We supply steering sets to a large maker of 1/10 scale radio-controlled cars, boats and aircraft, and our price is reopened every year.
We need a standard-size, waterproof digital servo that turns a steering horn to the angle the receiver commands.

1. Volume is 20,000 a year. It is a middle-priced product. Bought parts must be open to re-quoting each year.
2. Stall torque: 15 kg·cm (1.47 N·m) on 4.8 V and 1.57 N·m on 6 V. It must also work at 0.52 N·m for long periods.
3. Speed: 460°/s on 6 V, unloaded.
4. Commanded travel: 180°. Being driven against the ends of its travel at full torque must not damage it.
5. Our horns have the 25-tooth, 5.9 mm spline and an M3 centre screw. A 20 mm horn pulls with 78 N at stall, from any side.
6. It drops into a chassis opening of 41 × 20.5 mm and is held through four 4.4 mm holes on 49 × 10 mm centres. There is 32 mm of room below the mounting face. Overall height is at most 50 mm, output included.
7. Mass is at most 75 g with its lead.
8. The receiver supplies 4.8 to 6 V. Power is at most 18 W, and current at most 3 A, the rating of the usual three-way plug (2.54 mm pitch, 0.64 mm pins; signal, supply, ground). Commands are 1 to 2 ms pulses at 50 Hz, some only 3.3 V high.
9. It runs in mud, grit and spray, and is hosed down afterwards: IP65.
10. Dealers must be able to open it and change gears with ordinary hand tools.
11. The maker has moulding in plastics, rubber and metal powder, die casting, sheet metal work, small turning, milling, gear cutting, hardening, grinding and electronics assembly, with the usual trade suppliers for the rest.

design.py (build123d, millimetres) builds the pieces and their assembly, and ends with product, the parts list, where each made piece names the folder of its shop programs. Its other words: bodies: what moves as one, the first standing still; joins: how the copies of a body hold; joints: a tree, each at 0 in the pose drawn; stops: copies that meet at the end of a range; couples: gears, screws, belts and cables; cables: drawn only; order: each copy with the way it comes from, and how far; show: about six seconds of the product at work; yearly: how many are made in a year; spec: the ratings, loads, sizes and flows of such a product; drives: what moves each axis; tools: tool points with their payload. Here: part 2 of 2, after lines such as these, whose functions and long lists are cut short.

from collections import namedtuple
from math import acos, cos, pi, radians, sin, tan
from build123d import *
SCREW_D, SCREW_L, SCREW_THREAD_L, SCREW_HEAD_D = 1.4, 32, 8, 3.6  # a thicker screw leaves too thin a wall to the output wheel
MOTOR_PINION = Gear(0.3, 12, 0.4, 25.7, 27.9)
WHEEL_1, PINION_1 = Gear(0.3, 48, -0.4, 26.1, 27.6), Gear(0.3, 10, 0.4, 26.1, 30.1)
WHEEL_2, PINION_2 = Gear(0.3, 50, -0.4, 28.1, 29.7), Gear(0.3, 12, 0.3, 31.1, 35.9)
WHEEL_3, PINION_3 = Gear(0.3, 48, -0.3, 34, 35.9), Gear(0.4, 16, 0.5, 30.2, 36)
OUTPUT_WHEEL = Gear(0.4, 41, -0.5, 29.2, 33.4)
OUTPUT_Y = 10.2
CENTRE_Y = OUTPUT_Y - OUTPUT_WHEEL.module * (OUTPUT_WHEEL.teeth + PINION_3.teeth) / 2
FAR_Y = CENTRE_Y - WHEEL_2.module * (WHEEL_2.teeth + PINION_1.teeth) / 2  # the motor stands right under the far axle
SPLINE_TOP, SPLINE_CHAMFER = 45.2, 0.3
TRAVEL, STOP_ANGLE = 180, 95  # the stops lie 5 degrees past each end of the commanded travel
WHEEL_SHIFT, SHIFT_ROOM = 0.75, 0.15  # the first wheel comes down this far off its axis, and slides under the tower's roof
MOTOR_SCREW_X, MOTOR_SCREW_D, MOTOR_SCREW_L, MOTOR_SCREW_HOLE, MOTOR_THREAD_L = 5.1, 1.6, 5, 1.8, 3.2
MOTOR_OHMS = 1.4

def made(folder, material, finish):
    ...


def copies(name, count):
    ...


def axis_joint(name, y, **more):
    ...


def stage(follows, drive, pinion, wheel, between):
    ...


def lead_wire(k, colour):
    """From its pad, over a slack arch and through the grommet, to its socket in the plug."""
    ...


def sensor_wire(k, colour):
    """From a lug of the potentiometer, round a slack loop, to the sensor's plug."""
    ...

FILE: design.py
CASE_RESIN, CASE_GREY, GEAR_STEEL, SHAFT_STEEL = "PA6-GF30", "#4b5152 plastic", "alloy steel 42CrMo4", "stainless steel 420"
MOTOR = f"brushed DC motor 15.5 x 18, 6 V, 18200 rpm, {MOTOR_OHMS} ohm, 3.05 mN m/A, 13 mN m at stall, class F winding, knurled 2 mm shaft"
POTENTIOMETER = "servo potentiometer 10 mm, 5k linear, 220 deg, sealed, slit 3 mm shaft with two flats"
MR106 = "ball bearing MR106, 6 x 10 x 2.5, open, greased, radial clearance MC5 (13 to 20 um)"
SENSOR_CONNECTOR = "JST SH connector, 3-way, 1 mm, keyed, side entry"
ABOVE, BELOW = [0, 0, 1], [0, 0, -1]

product = {
    "name": "Standard-size waterproof digital servo, 15 kg cm",
    "yearly": 20000,
    "pieces": {
        "Top cover": made("top_cover", CASE_RESIN, CASE_GREY),
        "Middle case": made("middle_case", CASE_RESIN, CASE_GREY),
        "Bottom cover": made("bottom_cover", CASE_RESIN, CASE_GREY),
        "Grommet": made("grommet", "rubber NBR", "black rubber"),
        "Label": made("label", "PET", "black plastic"),
        "Bush": made("bush", "brass C360", "brass"),
        "Motor pinion": made("motor_pinion", "brass C360", "brass"),
        "First wheel": made("first_wheel", GEAR_STEEL, "blackened steel"),
        "First pinion": made("first_pinion", GEAR_STEEL, "steel"),
        "Second wheel": made("second_wheel", GEAR_STEEL, "steel"),
        "Second pinion": made("second_pinion", GEAR_STEEL, "steel"),
        "Third wheel": made("third_wheel", GEAR_STEEL, "steel"),
        "Third pinion": made("third_pinion", GEAR_STEEL, "steel"),
        "Output gear": made("output_gear", SHAFT_STEEL, "stainless steel"),
        "Board": made("board", "FR4", "green"),
        "Motor": {"bought": MOTOR, "material": "steel", "finish": "zinc steel", "grams": 20,
                  "threads": [{"male": False, "d": MOTOR_SCREW_D, "pitch": 0.35, "from": [side * MOTOR_SCREW_X, 0, 0], "to": [side * MOTOR_SCREW_X, 0, -MOTOR_THREAD_L]} for side in (-1, 1)]},
        "Motor shaft": {"bought": MOTOR, "material": "steel", "finish": "steel", "grams": 0.6},
        "Potentiometer": {"bought": POTENTIOMETER, "material": "PBT-GF30", "finish": "black plastic", "grams": 1.3},
        "Potentiometer shaft": {"bought": POTENTIOMETER, "material": "brass", "finish": "brass", "grams": 0.7},
        "Upper bearing inner ring": {"bought": MR106, "material": "bearing steel", "finish": "steel", "grams": 0.2},
        "Upper bearing outer ring": {"bought": MR106, "material": "bearing steel", "finish": "steel", "grams": 0.4},
        "Output bush": {"bought": "sintered bronze bush 6 x 8 x 3, bore G7, outside r6, oil-filled", "material": "sintered bronze", "finish": "bronze", "grams": 0.45},
        "Centre axle": {"bought": "axle pin 1.6 f7 x 14, 100Cr6, hardened and ground, round ends", "material": "hardened steel", "finish": "steel", "grams": 0.21},
        "Far axle": {"bought": "axle pin 1.6 f7 x 9, 100Cr6, hardened and ground, round ends", "material": "hardened steel", "finish": "steel", "grams": 0.14},
        "Stop pin": {"bought": "hardened dowel pin 2 m6 x 6, steel, ISO 8734", "material": "hardened steel", "finish": "steel", "grams": 0.15},
        "Gasket": {"bought": "O-ring 33 x 0.9, NBR, stretched round the lip", "material": "rubber NBR", "finish": "black rubber", "grams": 0.08},
        "Shaft O-ring": {"bought": "ORING 5.8x1"},
        "Screw O-ring": {"bought": "ORING 1.3x0.6"},
        "Case screw": {"bought": "thread-forming screw 1.4 x 32, wide pan head, plain shank, 8 mm of thread", "material": "steel", "finish": "zinc steel", "grams": 0.47,
                       "threads": [{"male": True, "d": SCREW_D, "pitch": -0.6, "from": [0, 0, SCREW_THREAD_L - SCREW_L], "to": [0, 0, -SCREW_L]}]},
        "Potentiometer screw": {"bought": "TAPPING 1.7x5"},
        "Motor screw": {"bought": "ISO7045 M1.6x5", "finish": "blackened steel"},  # set with thread locker
        "Sensor socket": {"bought": SENSOR_CONNECTOR, "material": "PA6", "finish": "beige plastic", "grams": 0.06},
        "Sensor plug": {"bought": SENSOR_CONNECTOR, "material": "PA6", "finish": "white plastic", "grams": 0.04},
        "Plug": {"bought": "DC supply and signal plug for servos, 3-way, 2.54 mm, keyed, 6 V 3 A", "material": "PA6", "finish": "black plastic", "grams": 0.6},
    },
    "bodies": {
        "case": ["Middle case-1"],
        "output": ["Output gear-1", "Stop pin-1", "Upper bearing inner ring-1", "Potentiometer shaft-1"],
        "third gear": ["Third wheel-1", "Third pinion-1"],
        "second gear": ["Second wheel-1", "Second pinion-1"],
        "first gear": ["First wheel-1", "First pinion-1"],
        "rotor": ["Motor shaft-1", "Motor pinion-1"],
    },
    "joins": [
        *[[bush, piece, "press"] for bush, piece in zip(copies("Bush", 4), ["Middle case-1"] * 2 + ["Top cover-1"] * 2)],
        *[[f"{name} pinion-1", f"{name} wheel-1", "press"] for name in ("First", "Second", "Third")],
        ["Motor pinion-1", "Motor shaft-1", "press"],
        ["Stop pin-1", "Output gear-1", "press"],
        ["Upper bearing inner ring-1", "Output gear-1", "press"],
        ["Output bush-1", "Middle case-1", "press"],
        ["Board-1", "Motor-1", "solder"],
        ["Sensor socket-1", "Board-1", "solder"],
        ["Label-1", "Top cover-1", "glue"],
    ],
    "joints": [
        axis_joint("output", OUTPUT_Y, range=[-TRAVEL / 2, TRAVEL / 2]),
        axis_joint("third gear", CENTRE_Y),
        axis_joint("second gear", FAR_Y),
        axis_joint("first gear", CENTRE_Y),
        axis_joint("rotor", FAR_Y),
    ],
    "stops": [{"joint": "output", "at": side * STOP_ANGLE, "between": ["Stop pin-1", "Top cover-1"]} for side in (-1, 1)],
    "couples": [
        stage("third gear", "output", PINION_3, OUTPUT_WHEEL, ["Third pinion-1", "Output gear-1"]),
        stage("second gear", "third gear", PINION_2, WHEEL_3, ["Second pinion-1", "Third wheel-1"]),
        stage("first gear", "second gear", PINION_1, WHEEL_2, ["First pinion-1", "Second wheel-1"]),
        stage("rotor", "first gear", MOTOR_PINION, WHEEL_1, ["Motor pinion-1", "First wheel-1"]),
    ],
    # The greased train passes 80% of the motor's torque; bridge, shunt, lead and plug add 0.2 ohm to the motor's 1.4.
    # At stall, 4.8 V drives 3.0 A, for 1.50 N m; on 6 V the controller holds the measured current at 3.2 A, for 1.60 N m, and draws 2.7 A.
    # Unloaded it has the full supply, and turns 60 degrees in 0.146 s on 4.8 V and in 0.115 s on 6 V.
    # Holding 0.52 N m takes 0.67 A (0.6 W), and swinging it up and down 1.1 W. The controller works the winding's temperature out
    # from the current and its own heat sensor, and cuts the current back at 130 C.
    "drives": [{"joint": "output", "by": ["Motor-1", "Motor shaft-1"], "rated": 0.52, "peak": 1.57, "speed": 460, "brake": False}],
    "tools": [{"on": "Output gear-1", "at": [0, OUTPUT_Y, SPLINE_TOP], "payload_kg": 2.6}],  # it hangs 20 mm out, on the user's horn
    # Rails: 4.8 to 6 V, 3 A at stall, from the receiver by the red and black wires; 4 V, 10 mA, from the board's regulator.
    # Motor: on the interlocked H-bridge Q1 to Q4 (4 A; forward, reverse, short-circuit braking, off), by its two tabs, which are soldered into the board.
    # A shunt gives the controller the bridge's current, which it limits to 3.2 A, also on reversing.
    # Potentiometer: 4 V, wiper and ground by three wires and a keyed plug, to the controller's analogue input.
    # Command: pulses of 1 to 2 ms, 3 to 6 V high, on the white wire. There is no holding brake or stop button: cutting the supply stops the drive.
    # The lead is one ribbon, drawn as three wires side by side
    "cables": [*[lead_wire(k, colour) for k, colour in enumerate(("white", "red", "black"))],
               *[sensor_wire(k, colour) for k, colour in enumerate(("red", "yellow", "black"))]],
    "order": [
        {"put": ["Middle case-1"]},
        {"put": ["Bush-1", "Bush-2"], "from": ABOVE, "travel": 10},
        {"group": "motor", "steps": [{"put": ["Motor-1", "Motor shaft-1"]}, {"put": ["Motor pinion-1"], "from": ABOVE, "travel": 5}]},
        {"put": ["@motor"], "from": BELOW, "travel": 30},
        {"put": copies("Motor screw", 2), "from": ABOVE, "travel": 12},
        {"put": ["Potentiometer-1", "Potentiometer shaft-1"], "from": BELOW, "travel": 35},
        {"put": copies("Potentiometer screw", 2), "from": BELOW, "travel": 25},
        # The lead goes in through the window with its grommet. Its ends are soldered and the sensor is plugged in while the board
        # is outside the case, on the wires' slack; the board is then set on its pegs and ledges, and soldered to the motor's tabs.
        {"put": ["Grommet-1"], "from": [0, 1, 0], "travel": 10},
        {"group": "board", "steps": [{"put": ["Board-1"]}, {"put": ["Sensor socket-1", "Sensor plug-1"], "from": ABOVE, "travel": 5}]},
        {"put": ["@board"], "from": BELOW, "travel": 15},
        {"put": ["Plug-1"], "from": [0, 1, 0], "travel": 20},
        # Each gear goes in with lithium MoS2 grease (NLGI 2, 0.3 g in all) on its teeth and in its bore; the seals get a film of it.
        {"group": "first gear", "steps": [{"put": ["First wheel-1"]}, {"put": ["First pinion-1"], "from": ABOVE, "travel": 5}]},
        {"put": ["@first gear"], "path": [[0, WHEEL_SHIFT, 0], [0, 0, 12]]},
        {"put": ["Output bush-1"], "from": ABOVE, "travel": 10},
        {"put": ["Centre axle-1", "Far axle-1"], "from": ABOVE, "travel": 15},
        {"group": "second gear", "steps": [{"put": ["Second wheel-1"]}, {"put": ["Second pinion-1"], "from": ABOVE, "travel": 5}]},
        {"put": ["@second gear"], "from": ABOVE, "travel": 12},
        {"group": "output", "steps": [{"put": ["Output gear-1"]}, {"put": ["Stop pin-1"], "from": ABOVE, "travel": 18}]},
        {"put": ["@output"], "from": ABOVE, "travel": 12},
        {"group": "third gear", "steps": [{"put": ["Third pinion-1"]}, {"put": ["Third wheel-1"], "from": ABOVE, "travel": 5}]},
        {"put": ["@third gear"], "from": ABOVE, "travel": 18},
        {"put": ["Upper bearing inner ring-1", "Upper bearing outer ring-1"], "from": ABOVE, "travel": 12},
        {"put": ["Shaft O-ring-1"], "from": ABOVE, "travel": 10},
        {"put": ["Gasket-1"], "from": ABOVE, "travel": 25},
        {"group": "top", "steps": [{"put": ["Top cover-1"]}, {"put": ["Bush-3", "Bush-4"], "from": BELOW, "travel": 15}]},
        {"put": ["@top"], "from": ABOVE, "travel": 25},
        {"group": "bottom", "steps": [{"put": ["Bottom cover-1"]}, {"put": ["Gasket-2"], "from": ABOVE, "travel": 5}]},
        {"put": ["@bottom"], "from": BELOW, "travel": 8},
        # Each ring goes on its screw first, over a sleeve that covers the thread. The screws are drawn up to 80 N.
        *[step for screw, ring in zip(copies("Case screw", 4), copies("Screw O-ring", 4)) for step in (
            {"group": f"sealed {screw}", "steps": [{"put": [screw]}, {"put": [ring], "from": ABOVE, "travel": 35}]},
            {"put": [f"@sealed {screw}"], "from": BELOW, "travel": 35})],
        {"put": ["Label-1"], "from": ABOVE, "travel": 10},
    ],
    "show": [{"move": {"output": angle}, "seconds": seconds} for angle, seconds in ((60, 0.8), (-60, 1.2), (TRAVEL / 2, 1.4), (-TRAVEL / 2, 1.6), (0, 1))],
    "spec": {"grams": 64, "volts": 6, "watts": 18, "mates": [["Output gear-1", "M3"]],
             "ip": 65,
             "loads": [{"joint": "output", "newton_metres": 1.57},
                       {"on": "Output gear-1", "newtons": 78, "way": [1, 0, 0], "at": [0, OUTPUT_Y, SPLINE_TOP - 1]}]},  # a 20 mm horn at stall
}
